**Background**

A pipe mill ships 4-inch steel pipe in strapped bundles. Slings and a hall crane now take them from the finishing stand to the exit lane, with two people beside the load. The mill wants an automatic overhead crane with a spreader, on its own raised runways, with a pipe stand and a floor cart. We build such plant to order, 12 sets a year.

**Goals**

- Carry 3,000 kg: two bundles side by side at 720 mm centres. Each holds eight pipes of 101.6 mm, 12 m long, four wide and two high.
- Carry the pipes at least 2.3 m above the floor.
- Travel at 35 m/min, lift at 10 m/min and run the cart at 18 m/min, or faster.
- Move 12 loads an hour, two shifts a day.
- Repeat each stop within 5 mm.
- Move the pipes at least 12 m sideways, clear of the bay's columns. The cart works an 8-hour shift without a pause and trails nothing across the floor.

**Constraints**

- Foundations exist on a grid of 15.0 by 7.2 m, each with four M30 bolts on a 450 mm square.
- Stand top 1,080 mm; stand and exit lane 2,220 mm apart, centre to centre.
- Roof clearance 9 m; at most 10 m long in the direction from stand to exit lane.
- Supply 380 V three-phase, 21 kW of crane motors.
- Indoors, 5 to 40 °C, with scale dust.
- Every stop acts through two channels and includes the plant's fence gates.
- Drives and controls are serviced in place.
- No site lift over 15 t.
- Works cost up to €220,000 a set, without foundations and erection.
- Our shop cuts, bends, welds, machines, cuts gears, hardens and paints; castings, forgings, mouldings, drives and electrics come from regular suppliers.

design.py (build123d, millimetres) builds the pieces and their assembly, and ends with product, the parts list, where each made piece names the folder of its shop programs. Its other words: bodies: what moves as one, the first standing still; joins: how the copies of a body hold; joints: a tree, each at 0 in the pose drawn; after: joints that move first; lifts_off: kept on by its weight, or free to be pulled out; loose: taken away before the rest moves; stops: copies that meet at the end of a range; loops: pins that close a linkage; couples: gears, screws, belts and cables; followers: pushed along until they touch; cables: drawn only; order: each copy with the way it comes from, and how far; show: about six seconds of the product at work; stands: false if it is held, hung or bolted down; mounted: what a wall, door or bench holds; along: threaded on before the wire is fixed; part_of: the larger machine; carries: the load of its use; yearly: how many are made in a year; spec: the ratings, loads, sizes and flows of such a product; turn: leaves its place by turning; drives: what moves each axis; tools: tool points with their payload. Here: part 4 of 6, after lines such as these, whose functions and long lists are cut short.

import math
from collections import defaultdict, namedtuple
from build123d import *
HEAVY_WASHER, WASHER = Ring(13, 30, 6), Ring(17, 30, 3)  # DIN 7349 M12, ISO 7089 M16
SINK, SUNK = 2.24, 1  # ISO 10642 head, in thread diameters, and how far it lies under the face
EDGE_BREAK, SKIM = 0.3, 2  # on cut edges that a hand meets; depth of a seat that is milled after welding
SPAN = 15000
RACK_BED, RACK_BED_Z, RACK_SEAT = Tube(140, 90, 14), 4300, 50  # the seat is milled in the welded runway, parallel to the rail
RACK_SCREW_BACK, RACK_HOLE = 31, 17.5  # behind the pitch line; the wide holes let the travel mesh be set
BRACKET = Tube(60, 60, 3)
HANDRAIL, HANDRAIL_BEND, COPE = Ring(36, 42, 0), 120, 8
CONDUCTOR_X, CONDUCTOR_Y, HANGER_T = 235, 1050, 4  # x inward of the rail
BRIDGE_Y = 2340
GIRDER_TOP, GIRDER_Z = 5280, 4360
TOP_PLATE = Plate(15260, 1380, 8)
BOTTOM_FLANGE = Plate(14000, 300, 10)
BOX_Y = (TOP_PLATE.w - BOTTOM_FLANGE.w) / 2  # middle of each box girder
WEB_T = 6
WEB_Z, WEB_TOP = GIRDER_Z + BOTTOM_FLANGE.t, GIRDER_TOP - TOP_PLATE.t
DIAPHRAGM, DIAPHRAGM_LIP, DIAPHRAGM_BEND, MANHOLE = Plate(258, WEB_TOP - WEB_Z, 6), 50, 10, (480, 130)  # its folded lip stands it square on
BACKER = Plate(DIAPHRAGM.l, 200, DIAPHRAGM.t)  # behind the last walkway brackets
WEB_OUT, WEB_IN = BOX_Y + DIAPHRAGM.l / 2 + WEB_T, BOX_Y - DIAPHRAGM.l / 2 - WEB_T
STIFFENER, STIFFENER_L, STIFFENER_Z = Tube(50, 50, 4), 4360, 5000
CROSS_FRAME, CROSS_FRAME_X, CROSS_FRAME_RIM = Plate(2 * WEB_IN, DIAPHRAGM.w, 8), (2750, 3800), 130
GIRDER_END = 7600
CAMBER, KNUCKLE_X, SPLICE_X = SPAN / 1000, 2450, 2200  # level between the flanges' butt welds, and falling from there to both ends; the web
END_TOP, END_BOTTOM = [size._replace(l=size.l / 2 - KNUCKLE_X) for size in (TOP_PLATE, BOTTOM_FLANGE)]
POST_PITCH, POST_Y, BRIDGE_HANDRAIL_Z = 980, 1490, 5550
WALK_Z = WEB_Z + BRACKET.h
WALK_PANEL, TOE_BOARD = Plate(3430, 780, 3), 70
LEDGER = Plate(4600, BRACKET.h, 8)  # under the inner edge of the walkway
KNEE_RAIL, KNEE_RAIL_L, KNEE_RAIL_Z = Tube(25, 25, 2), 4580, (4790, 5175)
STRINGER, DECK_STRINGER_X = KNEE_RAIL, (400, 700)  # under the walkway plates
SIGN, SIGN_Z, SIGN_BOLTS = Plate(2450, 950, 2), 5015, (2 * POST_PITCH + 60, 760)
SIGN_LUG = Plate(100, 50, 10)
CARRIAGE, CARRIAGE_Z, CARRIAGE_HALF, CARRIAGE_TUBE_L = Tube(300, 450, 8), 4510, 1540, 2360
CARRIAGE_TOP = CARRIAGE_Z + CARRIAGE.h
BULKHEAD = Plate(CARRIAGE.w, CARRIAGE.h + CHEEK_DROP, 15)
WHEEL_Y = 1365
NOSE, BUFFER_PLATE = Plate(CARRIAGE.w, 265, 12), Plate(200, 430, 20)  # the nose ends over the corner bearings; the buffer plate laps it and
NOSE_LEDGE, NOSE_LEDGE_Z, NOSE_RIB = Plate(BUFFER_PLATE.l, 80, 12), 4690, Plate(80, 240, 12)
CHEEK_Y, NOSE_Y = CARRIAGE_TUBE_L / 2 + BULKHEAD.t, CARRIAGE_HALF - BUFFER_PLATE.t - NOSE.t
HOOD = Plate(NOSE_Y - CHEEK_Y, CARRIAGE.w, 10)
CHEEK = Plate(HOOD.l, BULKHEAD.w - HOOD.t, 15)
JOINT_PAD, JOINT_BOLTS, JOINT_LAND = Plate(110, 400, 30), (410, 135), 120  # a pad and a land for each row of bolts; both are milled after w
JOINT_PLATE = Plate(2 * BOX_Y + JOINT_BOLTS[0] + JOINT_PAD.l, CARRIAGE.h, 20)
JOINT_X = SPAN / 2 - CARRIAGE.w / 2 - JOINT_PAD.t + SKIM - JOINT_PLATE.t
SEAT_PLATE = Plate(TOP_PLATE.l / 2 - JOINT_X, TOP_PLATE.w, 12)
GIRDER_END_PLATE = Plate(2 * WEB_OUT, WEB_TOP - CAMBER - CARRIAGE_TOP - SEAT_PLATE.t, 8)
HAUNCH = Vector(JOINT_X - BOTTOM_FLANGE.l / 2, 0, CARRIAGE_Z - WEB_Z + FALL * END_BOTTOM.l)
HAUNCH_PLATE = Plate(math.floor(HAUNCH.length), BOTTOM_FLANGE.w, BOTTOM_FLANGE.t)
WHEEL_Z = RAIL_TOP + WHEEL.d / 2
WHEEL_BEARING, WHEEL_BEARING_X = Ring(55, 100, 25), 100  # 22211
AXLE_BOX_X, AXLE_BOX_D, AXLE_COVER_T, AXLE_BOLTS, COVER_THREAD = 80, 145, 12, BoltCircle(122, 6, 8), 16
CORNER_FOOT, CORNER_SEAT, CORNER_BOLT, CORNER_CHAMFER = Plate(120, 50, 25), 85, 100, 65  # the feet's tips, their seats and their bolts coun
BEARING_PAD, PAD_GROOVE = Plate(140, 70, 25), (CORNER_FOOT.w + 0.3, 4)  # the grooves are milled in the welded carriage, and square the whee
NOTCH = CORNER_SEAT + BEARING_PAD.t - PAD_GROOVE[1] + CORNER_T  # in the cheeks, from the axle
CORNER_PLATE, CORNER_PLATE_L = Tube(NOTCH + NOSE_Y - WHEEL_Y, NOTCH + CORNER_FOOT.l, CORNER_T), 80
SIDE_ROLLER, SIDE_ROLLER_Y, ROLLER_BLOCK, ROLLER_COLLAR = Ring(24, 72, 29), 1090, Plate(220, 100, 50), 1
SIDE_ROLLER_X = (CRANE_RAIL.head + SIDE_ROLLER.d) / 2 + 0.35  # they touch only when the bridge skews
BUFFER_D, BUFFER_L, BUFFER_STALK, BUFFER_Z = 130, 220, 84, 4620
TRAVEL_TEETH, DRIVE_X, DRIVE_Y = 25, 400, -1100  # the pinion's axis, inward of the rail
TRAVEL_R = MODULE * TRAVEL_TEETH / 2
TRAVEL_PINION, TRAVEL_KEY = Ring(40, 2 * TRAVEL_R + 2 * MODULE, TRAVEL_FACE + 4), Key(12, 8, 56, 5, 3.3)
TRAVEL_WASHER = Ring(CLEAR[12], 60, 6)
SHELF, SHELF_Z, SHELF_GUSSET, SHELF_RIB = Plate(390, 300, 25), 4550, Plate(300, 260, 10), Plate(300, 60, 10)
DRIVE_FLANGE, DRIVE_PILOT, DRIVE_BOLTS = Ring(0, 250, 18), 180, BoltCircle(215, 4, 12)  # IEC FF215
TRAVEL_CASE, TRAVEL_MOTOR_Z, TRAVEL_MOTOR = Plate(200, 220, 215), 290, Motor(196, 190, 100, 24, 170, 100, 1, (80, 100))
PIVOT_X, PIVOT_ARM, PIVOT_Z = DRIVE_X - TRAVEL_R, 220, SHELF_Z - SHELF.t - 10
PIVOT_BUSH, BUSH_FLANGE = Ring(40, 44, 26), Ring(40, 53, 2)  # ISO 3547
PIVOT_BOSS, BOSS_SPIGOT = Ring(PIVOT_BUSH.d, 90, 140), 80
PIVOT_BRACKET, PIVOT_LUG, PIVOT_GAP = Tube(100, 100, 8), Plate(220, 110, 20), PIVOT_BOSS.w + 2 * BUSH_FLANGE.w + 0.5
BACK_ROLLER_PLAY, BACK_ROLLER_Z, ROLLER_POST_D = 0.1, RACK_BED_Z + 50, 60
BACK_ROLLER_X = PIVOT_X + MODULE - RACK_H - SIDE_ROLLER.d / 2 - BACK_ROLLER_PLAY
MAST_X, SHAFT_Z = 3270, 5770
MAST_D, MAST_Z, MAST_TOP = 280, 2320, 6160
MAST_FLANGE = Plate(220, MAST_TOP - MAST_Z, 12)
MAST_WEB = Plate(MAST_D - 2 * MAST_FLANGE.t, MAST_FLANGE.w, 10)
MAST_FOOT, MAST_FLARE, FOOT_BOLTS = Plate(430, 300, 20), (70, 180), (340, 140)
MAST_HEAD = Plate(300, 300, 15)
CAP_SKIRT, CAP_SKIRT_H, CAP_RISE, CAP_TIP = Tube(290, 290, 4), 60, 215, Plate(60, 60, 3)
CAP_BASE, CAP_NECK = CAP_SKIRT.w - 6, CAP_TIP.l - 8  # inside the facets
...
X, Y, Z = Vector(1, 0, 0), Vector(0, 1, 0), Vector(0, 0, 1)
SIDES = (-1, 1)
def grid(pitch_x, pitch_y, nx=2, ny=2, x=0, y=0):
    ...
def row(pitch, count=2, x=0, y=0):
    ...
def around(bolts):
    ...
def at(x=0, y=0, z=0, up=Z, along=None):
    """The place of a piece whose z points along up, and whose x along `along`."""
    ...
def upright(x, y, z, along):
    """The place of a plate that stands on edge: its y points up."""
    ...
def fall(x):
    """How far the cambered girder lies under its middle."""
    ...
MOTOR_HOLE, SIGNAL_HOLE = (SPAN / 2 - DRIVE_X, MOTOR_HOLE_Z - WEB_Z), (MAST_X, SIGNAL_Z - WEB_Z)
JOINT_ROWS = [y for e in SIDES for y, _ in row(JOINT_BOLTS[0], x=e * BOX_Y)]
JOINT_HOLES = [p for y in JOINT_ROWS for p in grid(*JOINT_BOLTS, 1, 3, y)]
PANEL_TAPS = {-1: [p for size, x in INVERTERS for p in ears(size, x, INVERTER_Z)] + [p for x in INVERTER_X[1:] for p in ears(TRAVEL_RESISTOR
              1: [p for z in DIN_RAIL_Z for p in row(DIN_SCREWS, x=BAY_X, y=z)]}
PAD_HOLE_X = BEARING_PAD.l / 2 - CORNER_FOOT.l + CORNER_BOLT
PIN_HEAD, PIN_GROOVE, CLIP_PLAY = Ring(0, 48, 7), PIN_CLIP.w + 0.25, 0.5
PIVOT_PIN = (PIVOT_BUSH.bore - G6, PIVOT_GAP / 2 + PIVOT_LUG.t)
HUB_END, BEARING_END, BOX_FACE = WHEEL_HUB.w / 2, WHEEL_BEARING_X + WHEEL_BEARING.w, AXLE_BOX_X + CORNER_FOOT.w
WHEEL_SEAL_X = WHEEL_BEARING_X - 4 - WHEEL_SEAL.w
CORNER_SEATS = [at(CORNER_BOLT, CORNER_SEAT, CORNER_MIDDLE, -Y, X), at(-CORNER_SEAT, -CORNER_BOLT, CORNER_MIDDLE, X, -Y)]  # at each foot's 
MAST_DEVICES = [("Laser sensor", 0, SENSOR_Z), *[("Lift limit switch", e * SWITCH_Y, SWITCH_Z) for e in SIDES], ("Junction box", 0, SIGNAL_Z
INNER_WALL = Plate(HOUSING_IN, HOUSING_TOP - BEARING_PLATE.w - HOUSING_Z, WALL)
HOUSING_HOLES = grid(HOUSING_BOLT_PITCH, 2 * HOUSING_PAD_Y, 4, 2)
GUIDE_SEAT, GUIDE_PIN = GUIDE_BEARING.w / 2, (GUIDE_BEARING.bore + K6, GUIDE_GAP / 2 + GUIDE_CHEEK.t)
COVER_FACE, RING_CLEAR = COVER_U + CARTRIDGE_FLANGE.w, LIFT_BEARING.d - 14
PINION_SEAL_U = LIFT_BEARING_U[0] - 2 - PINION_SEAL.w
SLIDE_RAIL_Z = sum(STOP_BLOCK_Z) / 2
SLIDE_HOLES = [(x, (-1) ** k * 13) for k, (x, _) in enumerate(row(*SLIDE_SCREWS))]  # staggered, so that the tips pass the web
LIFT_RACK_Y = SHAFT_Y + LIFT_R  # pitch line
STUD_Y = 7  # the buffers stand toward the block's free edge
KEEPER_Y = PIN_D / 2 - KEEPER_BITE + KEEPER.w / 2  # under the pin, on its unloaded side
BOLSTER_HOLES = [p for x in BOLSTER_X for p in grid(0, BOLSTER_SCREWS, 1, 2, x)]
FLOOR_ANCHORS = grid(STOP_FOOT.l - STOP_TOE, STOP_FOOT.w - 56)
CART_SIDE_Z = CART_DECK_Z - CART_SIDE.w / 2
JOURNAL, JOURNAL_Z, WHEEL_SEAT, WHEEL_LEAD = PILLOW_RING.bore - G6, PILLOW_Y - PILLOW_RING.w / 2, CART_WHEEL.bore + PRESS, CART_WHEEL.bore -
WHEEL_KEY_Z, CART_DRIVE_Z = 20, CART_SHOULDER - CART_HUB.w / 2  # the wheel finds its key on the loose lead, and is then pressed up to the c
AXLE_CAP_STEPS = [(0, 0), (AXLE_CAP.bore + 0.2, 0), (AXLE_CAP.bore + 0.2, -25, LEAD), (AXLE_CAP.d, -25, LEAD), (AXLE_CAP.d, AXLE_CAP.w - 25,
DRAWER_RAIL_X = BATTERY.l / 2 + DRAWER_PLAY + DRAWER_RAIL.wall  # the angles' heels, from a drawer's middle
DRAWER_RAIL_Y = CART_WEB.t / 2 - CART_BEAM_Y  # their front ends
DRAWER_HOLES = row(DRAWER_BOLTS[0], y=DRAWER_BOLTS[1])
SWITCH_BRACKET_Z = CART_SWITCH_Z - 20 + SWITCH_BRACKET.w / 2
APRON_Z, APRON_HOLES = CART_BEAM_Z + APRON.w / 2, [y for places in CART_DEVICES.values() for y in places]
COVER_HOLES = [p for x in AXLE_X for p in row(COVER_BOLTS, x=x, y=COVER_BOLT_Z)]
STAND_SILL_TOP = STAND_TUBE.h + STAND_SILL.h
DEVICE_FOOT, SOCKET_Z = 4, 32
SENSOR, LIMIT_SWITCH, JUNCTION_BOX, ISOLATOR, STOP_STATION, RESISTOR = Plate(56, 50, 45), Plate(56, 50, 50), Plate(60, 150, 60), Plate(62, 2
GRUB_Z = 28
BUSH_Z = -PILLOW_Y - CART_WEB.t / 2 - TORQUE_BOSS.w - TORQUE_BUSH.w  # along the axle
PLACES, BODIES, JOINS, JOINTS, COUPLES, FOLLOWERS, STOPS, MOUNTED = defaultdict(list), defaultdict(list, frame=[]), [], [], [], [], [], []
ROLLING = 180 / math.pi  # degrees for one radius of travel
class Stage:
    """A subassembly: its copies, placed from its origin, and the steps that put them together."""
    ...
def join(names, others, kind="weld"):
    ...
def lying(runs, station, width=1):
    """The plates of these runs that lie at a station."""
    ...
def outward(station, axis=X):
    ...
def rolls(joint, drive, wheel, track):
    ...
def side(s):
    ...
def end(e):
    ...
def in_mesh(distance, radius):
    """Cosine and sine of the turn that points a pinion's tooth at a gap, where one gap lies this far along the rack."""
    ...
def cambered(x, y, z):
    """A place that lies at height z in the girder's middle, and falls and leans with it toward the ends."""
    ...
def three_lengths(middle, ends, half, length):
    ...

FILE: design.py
def girder(bridge):
    """Welded upside down on its top plates, which lie in a jig with the camber."""
    g = bridge.sub("girder")
    g.travel = 1000
    top = g.splice(three_lengths("Girder top", "Girder end top", KNUCKLE_X, END_TOP.l), lambda x: cambered(x, 0, GIRDER_TOP - TOP_PLATE.t / 2) * at(along=outward(x)))
    outer, inner = {}, {}
    for e in SIDES:
        diaphragms = {x: g.put("Diaphragm", cambered(x, e * BOX_Y, WEB_TOP) * upright(0, 0, -DIAPHRAGM.w, Y), -Z, weld=lying([top], x)) for x, _ in row(POST_PITCH, 13)}
        for n, webs in ((-e, inner), (e, outer)):
            face = e * BOX_Y + n * DIAPHRAGM.l / 2
            panel = g.sub(f"{end(e)} box {end(n)} web")
            lengths = three_lengths("Girder web", "Front end web" if e == n == -1 else "Girder end web", SPLICE_X, GIRDER_END - SPLICE_X)
            webs[e] = panel.splice(lengths, lambda x: upright(0, face + n * WEB_T / 2, WEB_Z, outward(x)), on=[top])
            for x, _ in row(2 * SPLICE_X, 3):
                panel.put("Web stiffener", cambered(x, face, STIFFENER_Z) * at(n * STIFFENER_L / 2, up=X * -n, along=Y * -n), Y * -n, weld=lying([webs[e]], x))
            g.take(panel, [Y * n * 100, Z * -1000])
            for x, diaphragm in diaphragms.items():
                join(lying([webs[e]], x), diaphragm)
    for x in [s * x for s in SIDES for x in CROSS_FRAME_X]:
        g.put("Cross frame", upright(x, 0, WEB_Z - fall(x) + CROSS_FRAME.w / 2, Y), -Z, weld=lying([top, *inner.values()], x))
    for e in SIDES:
        box = [outer[e], inner[e]]
        for x, _ in row(14 * POST_PITCH):
            g.put("Bracket backer", upright(x, e * BOX_Y, WEB_Z - fall(x) + BACKER.w / 2, Y), -Z, weld=lying(box, x))
        g.splice(three_lengths("Girder bottom", "Girder end bottom", KNUCKLE_X, END_BOTTOM.l), lambda x: cambered(x, e * BOX_Y, GIRDER_Z + BOTTOM_FLANGE.t / 2), -Z, on=box)
        for s in SIDES:
            slope, toe = Vector(s * HAUNCH.X, 0, HAUNCH.Z), s * BOTTOM_FLANGE.l / 2
            down = slope.cross(Y * -s).normalized()
            middle = Vector(toe, e * BOX_Y, WEB_Z - fall(toe)) + slope / 2 + down * HAUNCH_PLATE.t / 2
            g.put("Haunch plate", at(*middle, down, slope), down, weld=lying(box, toe))
    for s in SIDES:
        webs, roof = lying([*outer.values(), *inner.values()], s * JOINT_X), lying([top], s * JOINT_X)
        seat = g.put("Seat plate", at(s * (JOINT_X + SEAT_PLATE.l / 2), 0, CARRIAGE_TOP + SEAT_PLATE.t / 2), X * s, weld=webs)
        g.put("Joint plate", upright(s * (JOINT_X + JOINT_PLATE.t / 2), 0, CARRIAGE_Z + CARRIAGE.h / 2, Y * s), X * s, weld=webs + seat)
        g.put("Girder end plate", upright(s * (GIRDER_END + GIRDER_END_PLATE.t / 2), 0, WEB_TOP - CAMBER - GIRDER_END_PLATE.w / 2, Y), Y, 1500, weld=roof + seat)
        g.put("Housing pad", [at(s * MAST_X, e * HOUSING_PAD_Y, GIRDER_TOP + HOUSING_PAD.t, along=X * s) for e in SIDES], weld=roof)
    g.put("Cable cleat", [at(x, CLEAT_Y, GIRDER_TOP) for x in (0, LIFT_CABLE_X)], weld=lying([top], 0))
    beams = g.put("Drive beam", [at(s * DRIVE_BEAM_X, -DRIVE_BEAM_L / 2, GIRDER_TOP + DRIVE_BEAM.h / 2, Y) for s in SIDES], weld=lying([top], 0))
    g.put("Drive bed", at(0, SHAFT_Y + REDUCER_Y, REDUCER_Z + SKIM - DRIVE_BED.t / 2), weld=beams)
    for e in SIDES:
        walkway(g, e, outer[e])
    for e, points in zip(SIDES, ([MOTOR_HOLE], [MOTOR_HOLE, SIGNAL_HOLE])):
        for n, y, web in ((1, WEB_OUT, outer[e]), (-1, WEB_IN, inner[e])):
            for s in SIDES:
                g.put("Web grommet", [at(s * x, e * y, WEB_Z + z, Y * e * n) for x, z in points], [Y * e * n * 60, Z * n * 900], press=lying([web], s * MAST_X))
    bridge.take(g)


def on_web(x, z, out=DEVICE_PLATE.t):
    return at(x, WEB_OUT + out, z, Y, Z)


def walkway(g, e, web):
    stations = range(-7, 8)
    ledgers = {x: g.put("Walkway ledger", upright(x, e * (WEB_OUT + LEDGER.t / 2), WALK_Z - LEDGER.w / 2, X), Y * e, weld=lying([web], x)) for x, _ in row(LEDGER.l, 3)}
    brackets = dict(zip(stations, g.put("Walkway bracket", [at(k * POST_PITCH, e * (WEB_OUT + LEDGER.t), WALK_Z - BRACKET.h / 2, Y * e) for k in stations], Y * e)))

    def within(parts, x, length):
        return [name for k, name in parts.items() if abs(k * POST_PITCH - x) <= length / 2]

    for x, ledger in ledgers.items():
        join(within(brackets, x, LEDGER.l), ledger)
    y = e * (WEB_OUT + 5 + WALK_PANEL.w / 2)
    stringers = {k + 0.5: g.put("Walkway stringer", at(k * POST_PITCH + BRACKET.w / 2, y, WALK_Z - STRINGER.h / 2, X), weld=[brackets[k], brackets[k + 1]])[0] for k in stations[:-1]}
    panels = {x: g.put("Walkway panel", at(x, y, WALK_Z, along=X * e), Y * e, weld=within({**brackets, **stringers}, x, WALK_PANEL.l)) for x, _ in row(WALK_PANEL.l, 4)}
    if e > 0:
        def under(x):
            return panels[min(panels, key=lambda middle: abs(middle - x))]

        for x in [CABINET_X + s * (CABINET.l / 2 + 60 + (k + 0.5) * TRAY_L) for s, count in ((-1, 6), (1, 1)) for k in range(count)]:
            g.put("Cable tray", at(x, TRAY_Y, CABINET_Z), weld=under(x))
        for x, _ in row(PLINTH_BOLTS[0], x=CABINET_X):
            g.put("Cabinet plinth", at(x, CABINET_Y, CABINET_Z + PLINTH.t / 2), [Z * 100, Y * 100, Z * 900], weld=under(x))
        g.put("Device plate", [on_web(x, z, DEVICE_PLATE.t / 2) for x, z in [BOND_AT, ISOLATOR_AT, RADIO_AT, *row(RESISTOR_FEET, 2, *RESISTOR_AT)]], Y, weld=lying([web], BOND_AT[0]))
    posts = dict(zip(stations[1:-1], g.put("Bridge post", [at(k * POST_PITCH, e * POST_Y, WALK_Z) for k in stations[1:-1]])))
    for x, z in grid(*SIGN_BOLTS, y=SIGN_Z):
        g.put("Sign lug", upright(x, e * (POST_Y + (HANDRAIL.d + SIGN_LUG.t) / 2), z, X), Y * e, weld=within(posts, x, SIGN_LUG.l))
    for k, name in posts.items():
        join([name], [brackets[k]])
    middle = g.put("Bridge handrail", at(-2.5 * POST_PITCH, e * POST_Y, BRIDGE_HANDRAIL_Z, X), weld=within(posts, 0, 5 * POST_PITCH))
    for k in (stations[0], stations[-1]):
        held = middle + [brackets[k]] + within(posts, k * POST_PITCH, 9 * POST_PITCH)
        posts[k] = g.put("Bridge handrail end", upright(k * POST_PITCH, e * POST_Y, WALK_Z, X * -math.copysign(1, k)), travel=1200, weld=held)[0]
    for x, _ in row(KNEE_RAIL_L, 3):
        n = 1 if e > 0 and x > 0 else -1  # outside the posts at the cabinet
        g.put("Knee rail", [at(x - KNEE_RAIL_L / 2, e * (POST_Y + n * (HANDRAIL.d + KNEE_RAIL.w) / 2), z, X) for z in KNEE_RAIL_Z], [Y * n * e * 50, Z * 900], weld=within(posts, x, KNEE_RAIL_L))


def on_wheel(e, n):
    """The place of a corner bearing, on one side of the front or the rear wheel."""
    return at(0, e * WHEEL_Y, WHEEL_Z, X * n, Y * e if n == e else -Z)


def carriage_end(g, s, e, tube):
    """Two notched cheeks with the corner bearings' seats, and a stepped nose with a ledge and a rib over the buffer."""
    way, face = Y * e, e * CARRIAGE_HALF
    bulkhead = g.put("Carriage bulkhead", upright(0, e * (CHEEK_Y - BULKHEAD.t / 2), CARRIAGE_TOP - BULKHEAD.w / 2, X), way, weld=tube)
    cheeks, corners = [], []
    for n in (-s, s):
        cheeks += g.put("Wheel cheek", upright(n * (CARRIAGE.w - CHEEK.t) / 2, e * WHEEL_Y, WHEEL_Z, way), way, weld=bulkhead)
        corners += g.put("Corner plate", at(n * (CARRIAGE.w - CORNER_PLATE_L) / 2, e * (NOSE_Y - CORNER_PLATE.w / 2), WHEEL_Z + NOTCH, -Z, X * e), way, weld=cheeks[-1:])
        g.put("Bearing pad", [on_wheel(e, n) * seat * Pos(-PAD_HOLE_X, 0, PAD_GROOVE[1] - BEARING_PAD.t / 2) for seat in CORNER_SEATS], way, weld=corners[-1:])
    hood = g.put("Wheel hood", at(0, e * (CHEEK_Y + HOOD.l / 2), CARRIAGE_TOP - HOOD.t / 2, along=Y), weld=cheeks + bulkhead)
    nose = g.put("Carriage nose", upright(0, e * (NOSE_Y + NOSE.t / 2), CARRIAGE_TOP - NOSE.w / 2, X), way, weld=cheeks + corners + hood)
    tongue = g.put("Buffer plate", upright(0, face - e * BUFFER_PLATE.t / 2, CARRIAGE_Z + BUFFER_PLATE.w / 2, X), way, weld=nose)
    ledge = g.put("Nose ledge", at(0, face + e * NOSE_LEDGE.w / 2, NOSE_LEDGE_Z - NOSE_LEDGE.t / 2), way, weld=tongue)
    g.put("Nose rib", upright(0, face, NOSE_LEDGE_Z, way), way, weld=tongue + ledge)
    return cheeks[:1], tongue


def wheel_set(frame, name, e, track):
    """Built on the bench, and lifted into the pads' grooves."""
    g = Stage(name, "bridge", frame.origin)
    wheel = g.put("Bridge wheel", at(0, e * WHEEL_Y, WHEEL_Z, X), body=name)
    shaft = g.put("Wheel shaft", at(0, e * WHEEL_Y, WHEEL_Z, X), X, body=name, press=wheel)
    for n in SIDES:
        place, way = on_wheel(e, n), X * n
        g.put("Wheel spacer", place * Pos(0, 0, HUB_END), way, body=name)
        box = g.put("Corner bearing box", place, way)
        g.put("Wheel seal", place * Pos(0, 0, WHEEL_SEAL_X), way, press=box)  # its lip faces the wheel, and lets old grease out
        g.bearing("Wheel bearing", place * Pos(0, 0, WHEEL_BEARING_X), way, name, None, shaft, box)
        g.put("Axle cover", place, way)
        g.put("Grease nipple", place * Pos(0, 0, BOX_FACE + AXLE_COVER_T), way)
        g.put("Bolt M8x25", [place * Pos(u, v, BOX_FACE + AXLE_COVER_T) for u, v in around(AXLE_BOLTS)], way)
    frame.take(g, -Z)
    for foot in [on_wheel(e, n) * seat * Pos(0, 0, CORNER_FOOT.t) for n in SIDES for seat in CORNER_SEATS]:
        frame.put("Washer M16", foot, Plane(foot).z_dir)
        frame.put("Bolt M16x45", foot * Pos(0, 0, WASHER.w), Plane(foot).z_dir)
    g.hinge(name, "bridge", (0, e * WHEEL_Y, WHEEL_Z), X)
    rolls(name, "travel", wheel, track)


def track_roller(g, name, place):
    g.hinge(name, g.body, place.position, Z)
    return g.unit([("Side roller", place, name), ("Roller stud", place)], -Z)[0]


def drive_swing(frame, tube, rack):
    """The right drive's mount: pinion and back-up roller hold the rack between them, and the swing follows it."""
    g, y, x = frame.sub("swing", "right drive swing"), DRIVE_Y + PIVOT_ARM, -PIVOT_X
    bracket = frame.put("Pivot bracket", at(-(CARRIAGE.w + PIVOT_BRACKET.w) / 2, y, PIVOT_Z), -X, weld=tube)
    frame.put("Pivot lug", at(x, y, PIVOT_Z - PIVOT_LUG.t / 2), -X, weld=bracket)
    frame.put("Pivot lug", at(x, y, PIVOT_Z + PIVOT_GAP + PIVOT_LUG.t / 2), -X, weld=bracket + tube)
    swing = g.put("Swing plate", at(-DRIVE_X, DRIVE_Y, SHELF_Z - SHELF.t / 2))
    seat = at(x, y, PIVOT_Z + BUSH_FLANGE.w)
    boss = g.put("Pivot boss", seat, weld=swing)
    g.put("Roller post", at(-BACK_ROLLER_X, DRIVE_Y, BACK_ROLLER_Z), -Z, weld=swing)
    g.put("Pivot bush", seat * at(up=-Z), -Z, press=boss)
    g.put("Pivot bush", seat * Pos(0, 0, PIVOT_BOSS.w), press=boss)
    roller = track_roller(g, "back-up roller", at(-BACK_ROLLER_X, DRIVE_Y, BACK_ROLLER_Z))
    frame.take(g, -X)
    axis = at(x, y, PIVOT_Z + PIVOT_GAP / 2, -Z)
    pin = frame.put("Pivot pin", axis)
    frame.put("Pin circlip", axis * Pos(0, 0, PIVOT_PIN[1] + CLIP_PLAY), -Z, snap=pin)
    g.hinge(g.body, "bridge", axis.position, Z)
    FOLLOWERS.append({"joint": g.body, "between": roller + rack, "pushed": True})
    return g.body


def travel_drive(frame, s, rack, mount):
    g, x, pinion_body, rotor_body = frame.sub("drive", mount), -s * DRIVE_X, f"{side(s)} travel pinion", f"{side(s)} travel rotor"
    cos, sin = in_mesh(-BRIDGE_Y - DRIVE_Y, TRAVEL_R)
    flange, motor, shaft = at(x, DRIVE_Y, SHELF_Z), at(x, DRIVE_Y, SHELF_Z + TRAVEL_MOTOR_Z, along=Y), at(x, DRIVE_Y, SHELF_Z, along=Vector(s * cos, sin))
    output, rotor, *_ = g.unit([("Travel output", shaft, pinion_body), ("Travel rotor", motor, rotor_body), ("Travel gearbox", flange, mount),
                                *[(f"Travel {part}", motor, mount) for part in ("stator", "brake", "encoder", "cowl", "gland")]], Z)
    seat = shaft * Pos(0, 0, RACK_BED_Z - SHELF_Z)
    g.put("Travel key", seat * Pos(TRAVEL_PINION.bore / 2 - TRAVEL_KEY.shaft, 0, TRAVEL_PINION.w / 2), [Vector(s * cos, sin) * 30, Z * -200], body=pinion_body)
    pinion = g.put("Travel pinion", seat, -Z, body=pinion_body, press=output)  # H7/k6; key and end screw hold it
    g.put("Pinion washer", seat * at(up=-Z), -Z, body=pinion_body)
    g.put("Bolt M12x30", seat * at(z=-TRAVEL_WASHER.w, up=-Z), -Z, body=pinion_body)
    frame.take(g, Z, 800)
    frame.put("Bolt M12x40", [flange * at(u, v, -SHELF.t, -Z) for u, v in around(DRIVE_BOLTS)], -Z, body=mount)
    g.hinge(pinion_body, mount, (x, DRIVE_Y, SHELF_Z), Z)
    g.hinge(rotor_body, mount, (x, DRIVE_Y, SHELF_Z + TRAVEL_MOTOR_Z), Z)
    COUPLES.append({"follows": pinion_body, "drive": "travel", "ratio": -s * ROLLING / TRAVEL_R, "between": pinion + rack})
    COUPLES.append({"follows": rotor_body, "drive": pinion_body, "ratio": TRAVEL_RATIO, "between": rotor + output, "unit": True})


def carriage(bridge, s, track, rack, stops):
    g = Stage(f"{side(s)} carriage", "bridge", (s * SPAN / 2, BRIDGE_Y, 0), 500)
    middle, inward = CARRIAGE_Z + CARRIAGE.h / 2, X * -s
    tube = g.put("Carriage tube", upright(0, s * CARRIAGE_TUBE_L / 2, middle, X * s))
    g.put("Joint pad", [upright(-s * (CARRIAGE.w + JOINT_PAD.t) / 2, y, middle, Y * -s) for y in JOINT_ROWS], inward, weld=tube)
    (front_cheek, _), (_, rear_nose) = [carriage_end(g, s, e, tube) for e in SIDES]
    duct = g.put("Cable duct", at(-s * CARRIAGE.w / 2, LANES[DUCT_LANE[s]], DUCT_Z, X * s), -Z, weld=tube)
    if s < 0:
        shelf = g.put("Drive shelf", at(DRIVE_X, DRIVE_Y, SHELF_Z - SHELF.t / 2, along=-X), inward, weld=tube + front_cheek)
        for piece, e, wall in (("Shelf rib", -1, front_cheek), ("Shelf gusset", 1, tube)):
            g.put(piece, upright(CARRIAGE.w / 2, DRIVE_Y + e * (SHELF.w / 2 - SHELF_GUSSET.t), SHELF_Z, inward), inward, weld=shelf + wall)
        g.put("Roller block", [at(0, e * SIDE_ROLLER_Y, CARRIAGE_Z - ROLLER_BLOCK.t / 2) for e in SIDES], -Z, weld=tube)
        g.put("Device plate", at(LASER_X, CARRIAGE_HALF + DEVICE_PLATE.w / 2, LASER_Z - DEVICE_PLATE.t / 2), Y, weld=rear_nose)
        g.device("Laser sensor", at(LASER_X, CARRIAGE_HALF + DEVICE_PLATE.w / 2, LASER_Z, along=-X))
        for k, (x, y) in enumerate(grid(2 * SIDE_ROLLER_X, 2 * SIDE_ROLLER_Y), 1):
            track_roller(g, f"side roller {k}", at(x, y, CARRIAGE_Z - ROLLER_BLOCK.t))
    else:
        arm = g.put("Tow arm", upright(-CARRIAGE.w / 2, CONDUCTOR_Y, CARRIAGE_Z, inward), inward, weld=tube)
        g.put("Device plate", at(-TOW_X, CONDUCTOR_Y, TOW_Z + (TOW_FORK.t + DEVICE_PLATE.t) / 2, along=Y), -Z, weld=arm)
    for x, way in ((-s * CARRIAGE.w / 2, inward), (s * (DUCT_L - CARRIAGE.w / 2), -inward)):
        g.put("Duct grommet", at(x, LANES[DUCT_LANE[s]], DUCT_Z, way), way, press=duct)
    g.device("Travel limit switch" if s < 0 else "Slow-down switch", at(s * PICKUP_X, 0, CARRIAGE_Z, -Z, Y))
    for e, limit in zip(SIDES, TRAVEL_RANGE):
        wheel_set(g, f"{side(s)} {end(e)} wheel", e, track)
        buffer = g.put("Buffer", at(0, e * CARRIAGE_HALF, BUFFER_Z, Y * e), Y * e)
        STOPS.append({"joint": "travel", "at": limit, "between": buffer + stops[e]})
    travel_drive(g, s, rack, "bridge" if s < 0 else drive_swing(g, tube, rack))
    bridge.take(g, X * s, 900)
    bridge.put("Bolt M24x45", [at(s * JOINT_X, y, middle + z, inward) for y, z in JOINT_HOLES], inward, 100)


def mast_stop(g, e, z, facing):
    """A block with two buffers that face up or down."""
    place = at(0, e * (MAST_D + STOP_BLOCK.w) / 2, z, Z * facing, X * e * facing)
    stop = g.sub(f"{end(e)} {'lower' if facing > 0 else 'upper'} stop", "spreader")
    stop.put("Stop block", place)
    buffers = stop.put("Lift buffer", [place * Pos(x, y, STOP_BLOCK.t / 2) for x, y in row(STOP_STUDS, y=STUD_Y)], Z * facing)
    g.take(stop, Y * e)
    g.put("Bolt M12x100", [at(x, e * (MAST_D / 2 + STOP_BLOCK.w), z, Y * e) for x in STOP_BOLTS], Y * e, body="spreader")
    return buffers[:1]


def mast(tower, s):
    g = tower.sub("mast", "spreader")
    inward, skirt_top = X * -s, MAST_TOP + MAST_HEAD.t + CAP_SKIRT_H
    web = g.put("Mast web", upright(0, 0, MAST_Z, Y))
    flanges = [g.put("Mast flange", upright(0, e * (MAST_D - MAST_FLANGE.t) / 2, MAST_Z, X * e), Y * e, weld=web)[0] for e in SIDES]
    g.put("Mast foot", at(z=MAST_Z - MAST_FOOT.t / 2), -Z, weld=web + flanges)
    g.put("Cable cleat", at(s * MAST_WEB.t / 2, 0, CORD_Z[0], -inward), -inward, weld=web)
    block = g.put("Shear block", upright(-s * (MAST_WEB.t + SHEAR_BLOCK.l) / 2, LIFT_RACK_Y + RACK_SCREW_BACK - 5, MAST_TOP - SHEAR_BLOCK.w / 2, X), inward, weld=web)
    head = g.put("Mast head", at(z=MAST_TOP + MAST_HEAD.t / 2), weld=web + flanges + block)
    skirt = g.put("Cap skirt", at(z=MAST_TOP + MAST_HEAD.t), weld=head)
    facets, lean = [], (CAP_BASE - CAP_NECK) / 2 / CAP_SLANT
    for out in (X, Y, -X, -Y):
        normal = out * CAP_RISE / CAP_SLANT + Z * lean
        facets += g.put("Cap facet", at(*(out * CAP_BASE / 2 + Z * skirt_top), normal, Z.cross(out)), normal, weld=skirt + facets[-1:])
    g.put("Cap tip", at(z=skirt_top + CAP_RISE + CAP_TIP.t * (lean + 0.5)), weld=facets)
    for e, flange in zip(SIDES, flanges):
        for n in SIDES:
            g.put("Rail seat", at(0, e * (MAST_D + RAIL_SEAT.t) / 2, SLIDE_RAIL_Z + n * RAIL_SEAT.l / 2, Y * e, Z * n), Y * e, weld=[flange])
    rack = g.put("Lift rack", at(-s * (MAST_WEB.t + LIFT_FACE) / 2, LIFT_RACK_Y, LIFT_RACK_TOP, -X, -Z), inward)
    g.put("Screw M12x30", [at(s * MAST_WEB.t / 2, LIFT_RACK_Y + RACK_SCREW_BACK, LIFT_RACK_TOP - down, -inward) for down in LIFT_RACK_SCREWS], -inward)
    rails = {}
    for e in SIDES:
        place = at(0, e * ((MAST_D + SLIDE_RAIL.t) / 2 + RAIL_SEAT.t), SLIDE_RAIL_Z, Y * e, Z)
        rails[e] = g.put("Slide rail", place, Y * e)
        g.put("Sunk screw M10x30", [place * Pos(x, y, SLIDE_RAIL.t / 2 - SUNK) for x, y in SLIDE_HOLES], Y * e)
        buffer = mast_stop(g, e, STOP_BLOCK_Z[0], 1)
    clevis = g.sub("clevis")
    top = clevis.put("Clevis plate", at(z=CLEVIS_Z + CLEVIS_PLATE.t / 2))
    clevis.put("Clevis lug", [upright(0, e * (SPREADER.w / 2 - SADDLE.t - LUG_PLAY - LUG_T / 2), PIN_Z, X) for e in SIDES], -Z, weld=top)
    g.take(clevis, -Z)
    g.put("Bolt M20x45", [at(x, y, MAST_Z) for x, y in grid(*FOOT_BOLTS)], Z, 200)
    tower.take(g, -Z, 2200)
    return rack, rails, buffer


def guide(tower, e, z, slide):
    """A flanged wheel in its cassette. Load and mesh lean the mast on the upper rear and the lower front wheel; the other two have play."""
    upper = z == GUIDE_Z[1]
    g, play = tower.sub(f"{end(e)} {'upper' if upper else 'lower'} guide"), 0 if upper == (e > 0) else GUIDE_PLAY
    g.origin += Y * e * play
    axis, back = at(0, e * GUIDE_Y, z, X), HOUSING / 2 + GUIDE_SHIM.t
    frame = g.put("Guide frame", upright(0, e * (back + GUIDE_FRAME.t / 2), z, X))
    cheeks = g.put("Guide cheek", [upright(n * (GUIDE_GAP + GUIDE_CHEEK.t) / 2, e * GUIDE_Y, z, Y * e) for n in SIDES], Y * -e, weld=frame)
    roller = g.sub("wheel")
    wheel = roller.put("Guide wheel", axis, body=roller.name)
    inner, _ = roller.bearing("Guide bearing", axis * Pos(0, 0, -GUIDE_SEAT), X, None, roller.name, [], wheel)
    roller.put("Circlip", axis * Pos(0, 0, GUIDE_SEAT), X, body=roller.name, snap=wheel)
    for n in SIDES:
        roller.put("Guide spacer", at(n * GUIDE_SEAT, e * GUIDE_Y, z, X * n), X * n)
    g.take(roller, Y * -e)
    pin = g.put("Guide pin", axis, -X, press=cheeks + inner)
    g.put("Pin circlip", axis * Pos(0, 0, GUIDE_PIN[1] + CLIP_PLAY), X, snap=pin)
    tower.put("Guide shim", [upright(n * GUIDE_BOLTS[0] / 2, e * (back - GUIDE_SHIM.t / 2), z, X * n) for n in SIDES], Y * e)
    if play:
        tower.put("Thin shim", [upright(n * GUIDE_BOLTS[0] / 2, e * (back + play / 2), z, X * n) for n in SIDES], Y * e)
    else:
        rolls(roller.name, "lift", wheel, slide)
    tower.take(g, Y * e if upper else -Z)
    tower.put("Bolt M12x35", [at(x, e * (back + play + GUIDE_FRAME.t), height, Y * e) for x, height in grid(*GUIDE_BOLTS, y=z)], Y * e)
    g.hinge(roller.name, "bridge", axis.position, X)

LIFT_PHASE = Vector(0, *in_mesh(LIFT_RACK_TOP - SHAFT_Z, LIFT_R))


def hub(g, place, shaft):
    """A keyed coupling hub, drawn on to its shoulder by an end screw."""
    way = Plane(place).z_dir
    g.put("Coupling hub", place, way, body="lift shaft", press=shaft)  # H7/k6; key and end screw hold it
    g.put("Hub washer", place * Pos(0, 0, HUB.w), way, body="lift shaft")
    g.put("Bolt M16x35", place * Pos(0, 0, HUB.w + HUB_WASHER.w), way, body="lift shaft")


def hub_key(g, place):
    g.put("Hub key", place * Pos(HUB.bore / 2 - HUB_KEY.shaft, 0, HUB.w / 2 - 1), [LIFT_PHASE * 12, Plane(place).z_dir * 200], body="lift shaft")


def on_cardan(s):
    return at(s * CARDAN_X, SHAFT_Y, SHAFT_Z, X * s, LIFT_PHASE)


def cardan_bolts(g, s, z, facing):
    place = on_cardan(s)
    for u, v in around(CARDAN_BOLTS):
        radial = (place * Pos(u, v)).position - place.position
        g.put("Bolt M20x50", place * at(u, v, z, Z * facing), [X * s * facing * 54, radial * 0.5, Y * math.copysign(1800, radial.Y) + Z * 250], body="lift shaft")


def pinion_cartridge(tower, s):
    g, way = tower.sub("cartridge"), X * -s
    axis = at(0, SHAFT_Y, SHAFT_Z, way, LIFT_PHASE)
    fixed = at(0, SHAFT_Y, SHAFT_Z, way, Y * -s)
    cartridge = g.put("Cartridge", fixed)
    g.put("Pinion seal", fixed * Pos(0, 0, PINION_SEAL_U), way, press=cartridge)
    pinion = g.put("Lift pinion", axis, -way, body="lift shaft")
    g.bearing("Lift bearing", axis * Pos(0, 0, LIFT_BEARING_U[0]), way, "lift shaft", None, pinion, cartridge)
    g.put("Lift spacer", axis * Pos(0, 0, LIFT_BEARING_U[0] + LIFT_BEARING.w), way, body="lift shaft")
    g.bearing("Lift bearing", axis * Pos(0, 0, LIFT_BEARING_U[1]), way, "lift shaft", None, pinion, cartridge)
    hub_key(g, axis * Pos(0, 0, HUB_U))
    tower.take(g, way, 600)
    tower.put("Grease nipple", at(-s * GREASE_U, SHAFT_Y, SHAFT_Z + CARTRIDGE_D / 2))
    cover = tower.put("Cartridge cover", fixed, way)
    tower.put("Lip seal", fixed * Pos(0, 0, COVER_FACE - LIP_SEAL.w - 1), way, press=cover)
    tower.put("Bolt M16x60", [fixed * Pos(u, v, COVER_FACE) for u, v in around(CARTRIDGE_BOLTS)], way)
    hub(tower, axis * Pos(0, 0, HUB_U), pinion)
    return pinion


def cord_arm(tower, s):
    g, out, z, face = tower.sub("cord arm"), X * s, CORD_Z[1], HOUSING / 2 + CORD_ARM.wall
    arm = g.put("Cord arm", at(s * (face - CORD_ARM.w / 2), -CLEAT_Z, z, -Y, Z * -s))
    g.put("Cable cleat", at(s * CORD_X, -CLEAT_Z, z, Y), Y, weld=arm)
    tower.take(g, out)
    tower.put("Screw M6x12", [at(s * face, -CLEAT_Z - off, z, out) for off in CORD_SCREWS], out, 150)


def lift_tower(bridge, s):
    g = Stage(f"{side(s)} lift", "bridge", (s * MAST_X, BRIDGE_Y, 0), 700)
    out, wall, base_z = X * s, (HOUSING - WALL) / 2, GIRDER_TOP + HOUSING_PAD.t - SKIM + HOUSING_BASE.t
    front = g.put("Housing face", upright(0, -wall, HOUSING_Z, X))
    outer = g.put("Housing outer wall", upright(s * wall, 0, HOUSING_Z, Y), Y, weld=front)
    bulkhead = g.put("Bearing plate", upright(-s * BULKHEAD_U, SHAFT_Y, SHAFT_Z, Y), Y, weld=front)
    ledges = g.put("Stop ledge", [at(s * (HOUSING_IN - LEDGE.l) / 2, e * (HOUSING_IN - LEDGE.w) / 2, LEDGE_Z - LEDGE.t / 2) for e in SIDES], weld=outer + bulkhead)
    inner = g.put("Housing inner wall", upright(-s * wall, 0, HOUSING_Z + INNER_WALL.w / 2, Y), Y, weld=front)
    seat = g.put("Bearing plate", upright(-s * (HOUSING - BEARING_PLATE.t) / 2, SHAFT_Y, SHAFT_Z, Y), Y, weld=front + inner)
    rear = g.put("Housing face", upright(0, wall, HOUSING_Z, X), Y, weld=outer + bulkhead + inner + seat)
    walls = front + rear + outer + inner
    base = g.put("Housing base", at(z=base_z - HOUSING_BASE.t / 2), weld=walls)
    for way, face in ((-Y, front), (Y, rear)):
        g.put("Housing gusset", [upright(n * wall, way.Y * HOUSING / 2, base_z, way) for n in SIDES], weld=base + face)
        g.put("Housing gusset", [upright(n * HOUSING / 2, way.Y * wall, base_z, X * n) for n in SIDES], weld=base + face)
    for way, face in ((out, outer), (-out, inner)):
        g.put("Housing floor", at(z=HOUSING_Z - FLOOR_PLATE.t / 2, along=way), -Z, weld=front + rear + face)
    g.put("Housing roof", at(0, 0, HOUSING_TOP + ROOF_PLATE.t / 2, Z * -s, -out), weld=front + rear + outer + seat)
    rack, rails, lower_buffer = mast(g, s)
    for e in SIDES:
        upper_buffer = mast_stop(g, e, STOP_BLOCK_Z[1], -1)
        for z in GUIDE_Z:
            guide(g, e, z, rails[e])
        under = HOUSING_Z - FLOOR_PLATE.t - STOP_STRAP.t
        strap = g.put("Stop strap", at(0, e * STOP_STRAP_Y, under + STOP_STRAP.t / 2, along=X * e), Y * e)
        g.put("Bolt M12x35", [at(x, e * STOP_STRAP_Y, under, -Z) for x in STRAP_BOLTS], -Z)
    pinion = pinion_cartridge(g, s)
    for piece, y, z in MAST_DEVICES:
        g.device(piece, upright(s * HOUSING / 2, y, z, Y * s))
    cord_arm(g, s)
    g.put("Grommet", at(s * HOUSING / 2, 0, DROP_Z, out), out, press=outer)
    slung = bridge.sub(f"{side(s)} lift with cardan")  # lowered 10 outward, and pushed on to the reducer's spigot
    slung.take(g)
    slung.put("Cardan shaft", on_cardan(s), -out, body="lift shaft")
    cardan_bolts(slung, s, CARDAN_L - CARDAN_FLANGE_T, -1)
    bridge.take(slung, [out * 10, Z * 3600])
    cardan_bolts(bridge, s, CARDAN_FLANGE_T, 1)
    bridge.put("Bolt M20x35", [at(s * MAST_X + x, y, base_z) for x, y in HOUSING_HOLES])
    STOPS.extend({"joint": "lift", "at": limit, "between": pair} for limit, pair in zip(LIFT_RANGE, (upper_buffer + ledges[1:], lower_buffer + strap)))
    COUPLES.append({"follows": "lift shaft", "drive": "lift", "ratio": ROLLING / LIFT_R, "between": pinion + rack})


def lift_drive(bridge):
    g = bridge.sub("lift drive")
    motor = at(0, SHAFT_Y + LIFT_MOTOR_Y, LIFT_MOTOR_Z, along=-Y)
    output, rotor, *_ = g.unit([("Lift output", at(0, SHAFT_Y, SHAFT_Z, X, LIFT_PHASE), "lift shaft"), ("Lift rotor", motor, "lift rotor"), ("Lift reducer", at(0, SHAFT_Y, SHAFT_Z)),
                                *[(f"Lift {part}", motor) for part in ("stator", "brake", "encoder", "cowl", "gland")]], Z)
    for s in SIDES:
        place = at(s * REDUCER_SHOULDER, SHAFT_Y, SHAFT_Z, X * s, LIFT_PHASE)
        hub_key(g, place)
        hub(g, place, output)
    bridge.take(g, Z, 1000)
    bridge.put("Bolt M24x60", [at(x, y, REDUCER_Z + REDUCER_FOOT.t) for x, y in grid(*REDUCER_BOLTS, y=SHAFT_Y + REDUCER_Y)])
    g.hinge("lift shaft", "bridge", (0, SHAFT_Y, SHAFT_Z), X)
    g.hinge("lift rotor", "bridge", motor.position, Z)
    COUPLES.append({"follows": "lift rotor", "drive": "lift shaft", "ratio": LIFT_RATIO, "between": rotor + output, "unit": True})


PANEL_Y = CABINET_Y - CABINET.w / 2 + CABINET_WALL + PANEL_OFF + PANEL.t
PANEL_Z, DOOR_Y = CABINET_Z + PLINTH.t + CABINET.t / 2, CABINET_Y + CABINET.w / 2 + DOOR_OFF


def on_panel(x, z, y=PANEL_Y):
    return at(CABINET_X + x, y, PANEL_Z + z, Y, -X)


def cabinet_panel(bridge, s):
    g = bridge.sub(f"{side(s)} panel")
    sheet = g.put("Inverter panel" if s < 0 else "Mounting panel", upright(CABINET_X + s * BAY_X, PANEL_Y - PANEL.t / 2, PANEL_Z, X))
    g.put("Clinch nut", [on_panel(x, z, PANEL_Y - PANEL.t) for x, z in PANEL_TAPS[s]], -Y, press=sheet)
    if s < 0:
        g.put("Lift inverter", on_panel(INVERTER_X[0], INVERTER_Z), Y)
        g.put("Travel inverter", [on_panel(x, INVERTER_Z) for x in INVERTER_X[1:]], Y)
        g.put("Travel resistor", [on_panel(x, TRAVEL_RESISTOR_Z) for x in INVERTER_X[1:]], Y)
        g.put("Screw M6x12", [on_panel(x, z, PANEL_Y + DEVICE_FOOT) for x, z in PANEL_TAPS[s]], Y)
    else:
        hats = g.put("Mounting rail", [on_panel(BAY_X, z) for z in DIN_RAIL_Z], Y)
        g.put("Screw M6x8", [on_panel(x, z, PANEL_Y + 1) for x, z in PANEL_TAPS[s]], Y)
        for name, (_, k, places) in DIN_DEVICES.items():
            g.put(name, [on_panel(x, DIN_RAIL_Z[k]) for x in places], Y, clamp=[hats[k]])
    bridge.take(g, [Y * 300, Z * 1200])
    bridge.put("Screw M6x12", [on_panel(x, z) for x, z in grid(*PANEL_SCREWS, x=s * BAY_X)], Y)


def cabinet_door(bridge, s, case):
    name, latch = f"{side(s)} cabinet door", f"{side(s)} door lock"
    g, face = bridge.sub(name, name), at(CABINET_X + s * DOOR_X, DOOR_Y, PANEL_Z, Y, X * s)
    keyhole = at(CABINET_X + s * LOCK_X, DOOR_Y, PANEL_Z, Y, X * -s)
    leaf, _, lock = g.unit([("Inverter door" if s < 0 else "Control door", face), ("Door gasket", on_panel(s * BAY_X, 0, DOOR_Y - CABINET_WALL)), ("Door lock", keyhole, latch)], Y)
    for piece, place in (("Outlet filter", OUTLET_AT), ("Screen", SCREEN_AT), ("Filter fan", FAN_AT), ("Stop button", STOP_BUTTON_AT)):
        if place[0] * s > 0:
            g.put(piece, on_panel(*place, DOOR_Y), Y, clamp=leaf)
    bridge.take(g, [Y * 150, Z * 1200])
    bridge.put("Hinge pin", [at(CABINET_X + s * HINGE_X, DOOR_Y, z) for z, _ in row(HINGE_PITCH, x=PANEL_Z)], [Z * 90, Y * 150], press=case)
    g.hinge(name, "bridge", (CABINET_X + s * HINGE_X, DOOR_Y, PANEL_Z), Z * -s, range=[0, DOOR_SWING], after={latch: 90}, holds_by=lock + case)
    g.hinge(latch, name, keyhole.position, Y, range=[0, 90], holds_by=lock + leaf)


def cabinet(g):
    floor = CABINET_Z + PLINTH.t + CABINET_WALL
    case, *_ = g.unit([("Cabinet", at(CABINET_X, CABINET_Y, floor - CABINET_WALL)), *[("Terminal strip", at(CABINET_X + s * TERMINALS_X, TERMINALS_Y, floor)) for s in SIDES]], [Y * 100, Z * 1200])
    g.put("Bolt M10x12", [at(x, y, floor) for x, y in grid(*PLINTH_BOLTS, x=CABINET_X, y=CABINET_Y)], [Z * 100, Y * 350])
    for s in SIDES:
        cabinet_panel(g, s)
        cabinet_door(g, s, case)
    for piece, place in (("Earth block", BOND_AT), ("Isolator", ISOLATOR_AT), ("Safety radio", RADIO_AT)):
        g.device(piece, on_web(*place))
    g.put("Braking resistor", on_web(*RESISTOR_AT), [Y * 100, Z * 900])
    g.put("Screw M6x12", [on_web(*RESISTOR_AT) * Pos(x, y, DEVICE_FOOT) for x, y in grid(DEVICE_SCREWS, RESISTOR_FEET)], [Y * 100, Z * 900])


def signs(g):
    for e in SIDES:
        face, points = POST_Y + HANDRAIL.d / 2 + SIGN_LUG.t, grid(*SIGN_BOLTS, y=SIGN_Z)
        g.put("Sign panel", upright(0, e * (face + SIGN.t / 2), SIGN_Z, X), Y * e)
        g.put("Bolt M8x12", [at(x, e * (face + SIGN.t), z, Y * e) for x, z in points], Y * e)


PIPE_SENSOR_AT, LEG_CLEAT_Z = (FORK_PITCH + LEG.w / 2, LEG_Y, 1000), 1550  # on the side of a leg; it looks along the tine at the lowest pipes


def spreader(site):
    g = Stage("spreader beam", "spreader", (0, BRIDGE_Y, 0))
    middle, half, forks = SPREADER_Z + SPREADER.h / 2, SPREADER.w / 2, [x for x, _ in row(FORK_PITCH, 5)]
    flanges, sides = [[(piece, SPREADER_L / 2)] * 2 for piece in ("Spreader flange", "Spreader web")]
    bottom = g.splice(flanges, lambda x: at(x, 0, SPREADER_Z + SPREADER.wall / 2))
    ribs = {x: g.put("Spreader rib", upright(x, 0, middle, Y)) for x in forks + [s * x for s in SIDES for x in (MAST_X, SPREADER_L / 2 - 12)]}
    front, rear = [g.splice(sides, lambda x: upright(x, e * (half - SPREADER.wall / 2), middle, X), Y * e, on=[bottom]) for e in SIDES]
    for x, rib in ribs.items():
        join(rib, lying([bottom, front, rear], x))
    top = g.splice(flanges, lambda x: at(x, 0, SPREADER_TOP - SPREADER.wall / 2), on=[front, rear])
    for s, piece in zip(SIDES, ("Saddle", "Slotted saddle")):
        g.put(piece, [upright(s * MAST_X, e * (half - SADDLE.t / 2), PIN_Z, X) for e in SIDES], weld=lying([top], s * MAST_X))
    legs, tines, heel = {}, [], LEG_Y - LEG.h / 2 - PAD_GAP
    for x in forks:
        sole = g.put("Arm bottom", at(x, FORK_REACH - ARM_BOTTOM.w / 2, SPREADER_Z - ARM_BOTTOM.t / 2), -Z, weld=lying([bottom], x))
        web = g.put("Arm web", upright(x, half, SPREADER_Z, Y), weld=sole + lying([rear], x))
        arm_ribs = g.put("Arm rib", [upright(x, y, SPREADER_Z, X) for y in ARM_RIB_Y], weld=sole + web)
        g.put("Arm top", at(x, half + ARM_TOP.w / 2, SPREADER_TOP - ARM_TOP.t / 2), weld=lying([top], x) + web + arm_ribs)
        legs[x] = g.put("Fork leg", at(x, LEG_Y, LEG_Z + TINE.t), -Z, weld=sole)
        tines.append(g.put("Fork tine", upright(x, LEG_Y + LEG.h / 2, LEG_Z, -Y), -Z, weld=legs[x]))
        g.put("Tine lip", at(x, heel - TINE_PAD.l - PAD_GAP - TINE_LIP.w / 2, LEG_Z + TINE.t + TINE_LIP.t / 2), weld=tines[-1])
    sensor = at(*PIPE_SENSOR_AT, X, -Z)
    g.put("Device plate", sensor * Pos(0, 0, DEVICE_PLATE.t / 2), X, weld=legs[FORK_PITCH])
    g.put("Cable cleat", at(*PIPE_SENSOR_AT[:2], LEG_CLEAT_Z, X), X, weld=legs[FORK_PITCH])
    for x, tine in zip(forks, tines):
        g.put("Tine pad", at(x, heel - TINE_PAD.l / 2, LEG_Z + TINE.t + TINE_PAD.t / 2, along=Y), [Z * 50, Y * -1400], glue=tine)
    g.device("Laser sensor", sensor * Pos(0, 0, DEVICE_PLATE.t))
    site.take(g, [Z * -250, Y * 3000])
    for s in SIDES:
        face = BRIDGE_Y + half
        site.put("Load pin", at(s * MAST_X, BRIDGE_Y, PIN_Z, Y, -Z), Y, body="spreader")
        site.put("Keeper plate", upright(s * MAST_X, face + KEEPER.t / 2, PIN_Z - KEEPER_Y, X), [Z * -20, Y * 200], body="spreader")
        site.put("Bolt M10x20", [at(x, face + KEEPER.t, z, Y) for x, z in row(KEEPER_BOLTS, x=s * MAST_X, y=PIN_Z - KEEPER_Y)], Y, body="spreader")


def cart_axle(cart, k, e, tracks):
    g, x, way, driven = cart.sub(f"{end(e)} axle {k + 1}"), AXLE_X[k], Y * e, AXLE_X[k] in DRIVEN_X

    def on_axle(z=0, out=0, up=Z):
        return at(x, e * CART_GAUGE / 2, AXLE_Z, way, Z) * at(out, 0, z, up)

    axle = g.put("Drive axle" if driven else "Cart axle", on_axle(), body=g.name)
    g.put("Hub key", on_axle(WHEEL_KEY_Z, CART_WHEEL.bore / 2 - HUB_KEY.shaft), body=g.name)
    wheel = g.put("Cart wheel", on_axle(), way, body=g.name, press=axle)
    for n in SIDES:
        place = on_axle(n * PILLOW_Y, up=Z * n)
        g.unit([("Pillow block ring", place, g.name), ("Pillow block", place)], way * n)
        g.put("Grub screw M10x10", place * at(-JOURNAL / 2 - 10, 0, GRUB_Z, -X), -Z, body=g.name)
    g.put("Axle cap", on_axle(AXLE_TIP), way, body=g.name)
    g.put("Bolt M12x30", on_axle(AXLE_TIP + AXLE_CAP_STEPS[-1][1]), way, body=g.name)
    if driven:
        g.put("Cart key", on_axle(CART_DRIVE_Z, CART_HUB.bore / 2 - CART_KEY.shaft), body=g.name)
        _, case = g.unit([("Cart output", on_axle(CART_DRIVE_Z), g.name), ("Cart gearmotor", on_axle(CART_DRIVE_Z))], -way)
        g.put("Torque bush", on_axle(BUSH_Z, TORQUE_ARM), -way, press=case)
        g.put("Pinion washer", on_axle(CART_SHOULDER - CART_HUB.w, up=-Z), -way, body=g.name)
        g.put("Bolt M12x30", on_axle(CART_SHOULDER - CART_HUB.w - TRAVEL_WASHER.w, up=-Z), -way, body=g.name)
    cart.take(g, -Z, 500)
    seats = [at(u, y, AXLE_Z + PILLOW_H - PILLOW.t, -Z) for u, y in grid(PILLOW_BOLTS, 2 * PILLOW_Y, x=x, y=e * CART_GAUGE / 2)]
    cart.put("Washer M16", seats, -Z)
    cart.put("Bolt M16x45", [seat * Pos(0, 0, WASHER.w) for seat in seats], -Z)
    if driven:
        cart.put("Washer M16", on_axle(BUSH_Z, TORQUE_ARM, -Z), -way)
        cart.put("Bolt M16x60", on_axle(BUSH_Z - WASHER.w, TORQUE_ARM, -Z), -way)
    g.hinge(g.name, "cart", on_axle().position, Y)
    rolls(g.name, "cart", wheel, tracks[min(tracks, key=lambda middle: abs(middle - CART_X - x))])


CART_SWITCH_X = CART_CROSS_X[-1] + CART_CROSS.w / 2 + SWITCH_BRACKET.t


def cart_track(site):
    """Two strips of floor plates with their rails and ramps, two buffer stops at each end, and a flag for each of the cart's switches: left limit, loading station and right limit."""
    tracks = {e: {} for e in SIDES}
    for e in SIDES:
        for x, y in row(CART_RAIL.l, CART_RAILS, CART_X + sum(CART_RANGE) / 2, CART_Y + e * CART_GAUGE / 2):
            tracks[e][x] = site.put("Cart rail", at(x, y, CART_RAIL.t / 2))
            MOUNTED.extend(tracks[e][x])
            for n, piece, size in ((-1, "Track plate", TRACK_PLATE), (1, "Track edge plate", EDGE_PLATE)):
                floor = site.put(piece, at(x, y + n * (CART_RAIL.w + size.w) / 2, size.t / 2))
                MOUNTED.extend(floor)
                for k in SIDES:
                    site.put("Rail ramp", at(x + k * RAMP.l / 2, y + n * RAMP_Y, STRIP_T, X * n, Y * n), weld=floor)
    buffers, eye = {}, CART_X + CART_SWITCH_X + LIMIT_SWITCH.t / 2
    flags = [("Station flag", eye, 0)]
    for s, limit in zip(SIDES, CART_RANGE):
        flags.append(("Track flag", eye + limit + s * (TRACK_FLAG_L / 2 - CART_LIMIT), s))
        for e in SIDES:
            g = Stage(f"{side(s)} {end(e)} floor stop", "frame", (CART_X + limit + s * (CART_DECK.l / 2 + BUFFER_L), CART_Y + e * CART_BEAM_Y, 0))
            foot = g.put("Floor stop foot", at(s * (STOP_FOOT.l / 2 - STOP_TOE), 0, STOP_FOOT.t / 2))
            face = g.put("Floor stop", upright(s * FLOOR_STOP.t / 2, 0, STOP_FOOT.t + FLOOR_STOP.w / 2, Y), weld=foot)
            g.put("Floor stop brace", upright(s * FLOOR_STOP.t, 0, STOP_FOOT.t, X * s), X * s, weld=foot + face)
            buffers[s] = g.put("Buffer", at(0, 0, FLOOR_BUFFER_Z, X * -s), X * -s)
            site.take(g)
            site.put("Anchor M16", [Pos(g.origin) * at(x + s * (STOP_FOOT.l / 2 - STOP_TOE), y, STOP_FOOT.t) for x, y in FLOOR_ANCHORS], Z, 100)
            MOUNTED.extend(foot)
    for piece, x, lane in flags:
        MOUNTED.extend(site.put(piece, at(x, CART_Y + lane * CART_SWITCH_PITCH, CART_RAIL.t / 2)))
    return tracks, buffers


def cart_half(g, s, deck):
    """One half of the underframe: both webs, with what stands between them and outside them."""
    inside, outside = [CART_BEAM_Y + n * CART_WEB.t / 2 for n in SIDES]
    roof = lying([deck], s * CART_WEB.l)
    webs = [g.put(piece, upright(0, e * CART_BEAM_Y, CART_WEB_Z, X * s), -Z, weld=lying([deck], 0) + roof)[0] for e, piece in zip(SIDES, ("Cart web", "Cart rear web"))]
    for x in CART_CROSS_X:
        brace = g.put("Cart cross beam", at(s * x, -inside, CART_DECK_Z - CART_CROSS.h / 2, Y), -Z, weld=lying([deck], s * x) + webs)
    for e, web in zip(SIDES, webs):
        g.put("Cart gusset", [at(s * x, e * outside, CART_DECK_Z, X * -e, Y * e) for x in CART_CROSS_X[2:]], -Z, weld=roof + [web])
        for x in [x for x in AXLE_X if x * s > 0]:
            ribs = g.put("Wheel rib", [upright(u, e * (outside + WHEEL_RIB.l / 2), CART_DECK_Z - WHEEL_RIB.w / 2, Y) for u, _ in row(WHEEL_RIB_PITCH, x=x)], -Z, weld=roof + [web])
            for n, above in zip(SIDES, ([web], ribs)):
                g.put("Cart pad", at(x, e * (CART_GAUGE / 2 + n * PILLOW_Y), CART_PAD_Z - CART_PAD.t / 2, -Z), -Z, weld=above)
            if x in DRIVEN_X:
                g.put("Torque boss", at(x, e * inside, AXLE_Z + TORQUE_ARM, Y * -e), Y * -e, weld=[web])
    end_plate = g.put("Cart end", upright(s * (CART_WEB.l + CART_END.t / 2), 0, CART_DECK_Z - CART_END.w / 2, Y), X * s, weld=roof + webs)
    apron = g.put("Cart apron" if s < 0 else "Cable apron", upright(s * (CART_WEB.l + APRON.t / 2), 0, APRON_Z, Y), X * s, weld=end_plate + webs)
    if s > 0:
        g.put("Switch bracket", upright(CART_SWITCH_X - SWITCH_BRACKET.t / 2, 0, SWITCH_BRACKET_Z, Y), -Z, weld=brace)
        g.put("Device plate", [upright((CART_DECK.l + DEVICE_PLATE.t) / 2, y, CART_DEVICE_Z, Y) for y in APRON_HOLES], X, weld=end_plate)
    return webs, end_plate, apron


def transfer_cart(site):
    """Welded upside down on its deck."""
    tracks, buffers = cart_track(site)
    g = Stage("cart", "cart", (CART_X, CART_Y, 0), 500)
    deck = g.splice(three_lengths("Cart deck", "Cart end deck", MID_DECK.l / 2, END_DECK.l), lambda x: at(x, 0, CART_DECK_Z + CART_DECK.t / 2, along=outward(x)))
    halves, flanges = [], []
    for s, limit in zip(SIDES, CART_RANGE):
        webs, end_plate, apron = cart_half(g, s, deck)
        halves.append(webs)
        STOPS.append({"joint": "cart", "at": limit, "between": end_plate + buffers[s]})
    for e, *webs in zip(SIDES, *halves):
        join(webs[:1], webs[1:])
        flanges += g.put("Cart flange", at(0, e * CART_BEAM_Y, CART_BEAM_Z + MID_FLANGE.t / 2), -Z, weld=webs)
        for s, web in zip(SIDES, webs):
            g.put("Cart end flange", at(s * sum(AXLE_X[2:]) / 2, e * CART_BEAM_Y, CART_BEAM_Z + END_FLANGE.t / 2), -Z, weld=[web])
        g.splice(three_lengths("Cart side", "Cart end side", MID_SIDE.l / 2, END_SIDE.l), lambda x: upright(x, e * (CART_DECK.w - CART_SIDE.t) / 2, CART_SIDE_Z, outward(x)), -Z, on=[deck])
    for s in SIDES:
        g.put("Drawer rail", [at(s * DRAWER_X + n * DRAWER_RAIL_X, DRAWER_RAIL_Y, CART_WEB_Z, Y, way) for n, way in zip(SIDES, (Z, -X))], Y, 2000, weld=flanges)
    g.put("Web grommet", [at(CART_WEB.l + APRON.t, y, APRON_HOLE_Z, X) for y in APRON_HOLES], X, press=apron)
    for y, _ in row(CART_SWITCH_PITCH, 3):
        g.device("Cart switch", upright(CART_SWITCH_X, y, CART_SWITCH_Z, Y))
    for piece, places in CART_DEVICES.items():
        for y in places:
            g.device(piece, upright(CART_DECK.l / 2 + DEVICE_PLATE.t, y, CART_DEVICE_Z, Y))
    g.put("Bolster", [at(x, 0, CART_DECK_Z + CART_DECK.t) for x in BOLSTER_X])
    g.put("Coach screw", [at(x, y, CART_DECK_Z, -Z) for x, y in BOLSTER_HOLES], -Z)
    for e in SIDES:
        for k in range(len(AXLE_X)):
            cart_axle(g, k, e, tracks[e])
        g.put("Wheel cover", [upright(x, e * (CART_DECK.w + COVER.t) / 2, AXLE_Z, X) for x in AXLE_X], Y * e)
        g.put("Bolt M8x12", [at(x, e * (CART_DECK.w / 2 + COVER.t), z, Y * e) for x, z in COVER_HOLES], Y * e)
    for s, piece in zip(SIDES, ("Cart controller", "Battery")):
        place = at(s * DRAWER_X, CART_BEAM_Y, DRAWER_Z)
        g.put(piece, place, Y, 1000)
        g.put("Bolt M8x20", [place * Pos(x, y, DRAWER_FOOT.t) for x, y in DRAWER_HOLES], [Z * 40, Y * 400])
        g.put("Nut M8", [place * at(x, y, -DRAWER_RAIL.wall, -Z) for x, y in DRAWER_HOLES], -Z)
    site.take(g)


BUNDLES = ("front bundle", "rear bundle")


def pipe_stand(site):
    g = Stage("pipe stand", "frame", (STAND_X, STAND_Y, 0))
    beams = {s: g.put("Stand beam", [at(0, k * STAND_WIDTH / 2, STAND_TUBE.h / 2, X * s) for k in (-1, 0, 1)]) for s in SIDES}
    for pair in zip(*beams.values()):
        join(pair[:1], pair[1:])
    for x, _ in row(STAND_PITCH, 4):
        sill = g.put("Stand sill", at(x, -STAND_BAR_L / 2, STAND_SILL_TOP - STAND_SILL.h / 2, Y), weld=beams[math.copysign(1, x)])
        posts = g.put("Stand post", [at(x, e * STAND_WIDTH / 2, STAND_SILL_TOP) for e in SIDES], weld=sill)
        g.put("Stand bar", at(x, -STAND_BAR_L / 2, STAND_TOP - STAND_TUBE.h / 2, Y), weld=posts)
    site.take(g)
    MOUNTED.extend(beams[-1] + beams[1])
    for y, body in zip(BUNDLE_Y, BUNDLES):
        bundle = site.put("Pipe bundle", at(0, y, STAND_TOP), body=body)
        site.put("Strap", [at(x, y, STAND_TOP) for x in STRAP_X], "tied", body=body, tie=bundle)  # each strap is closed by a seal
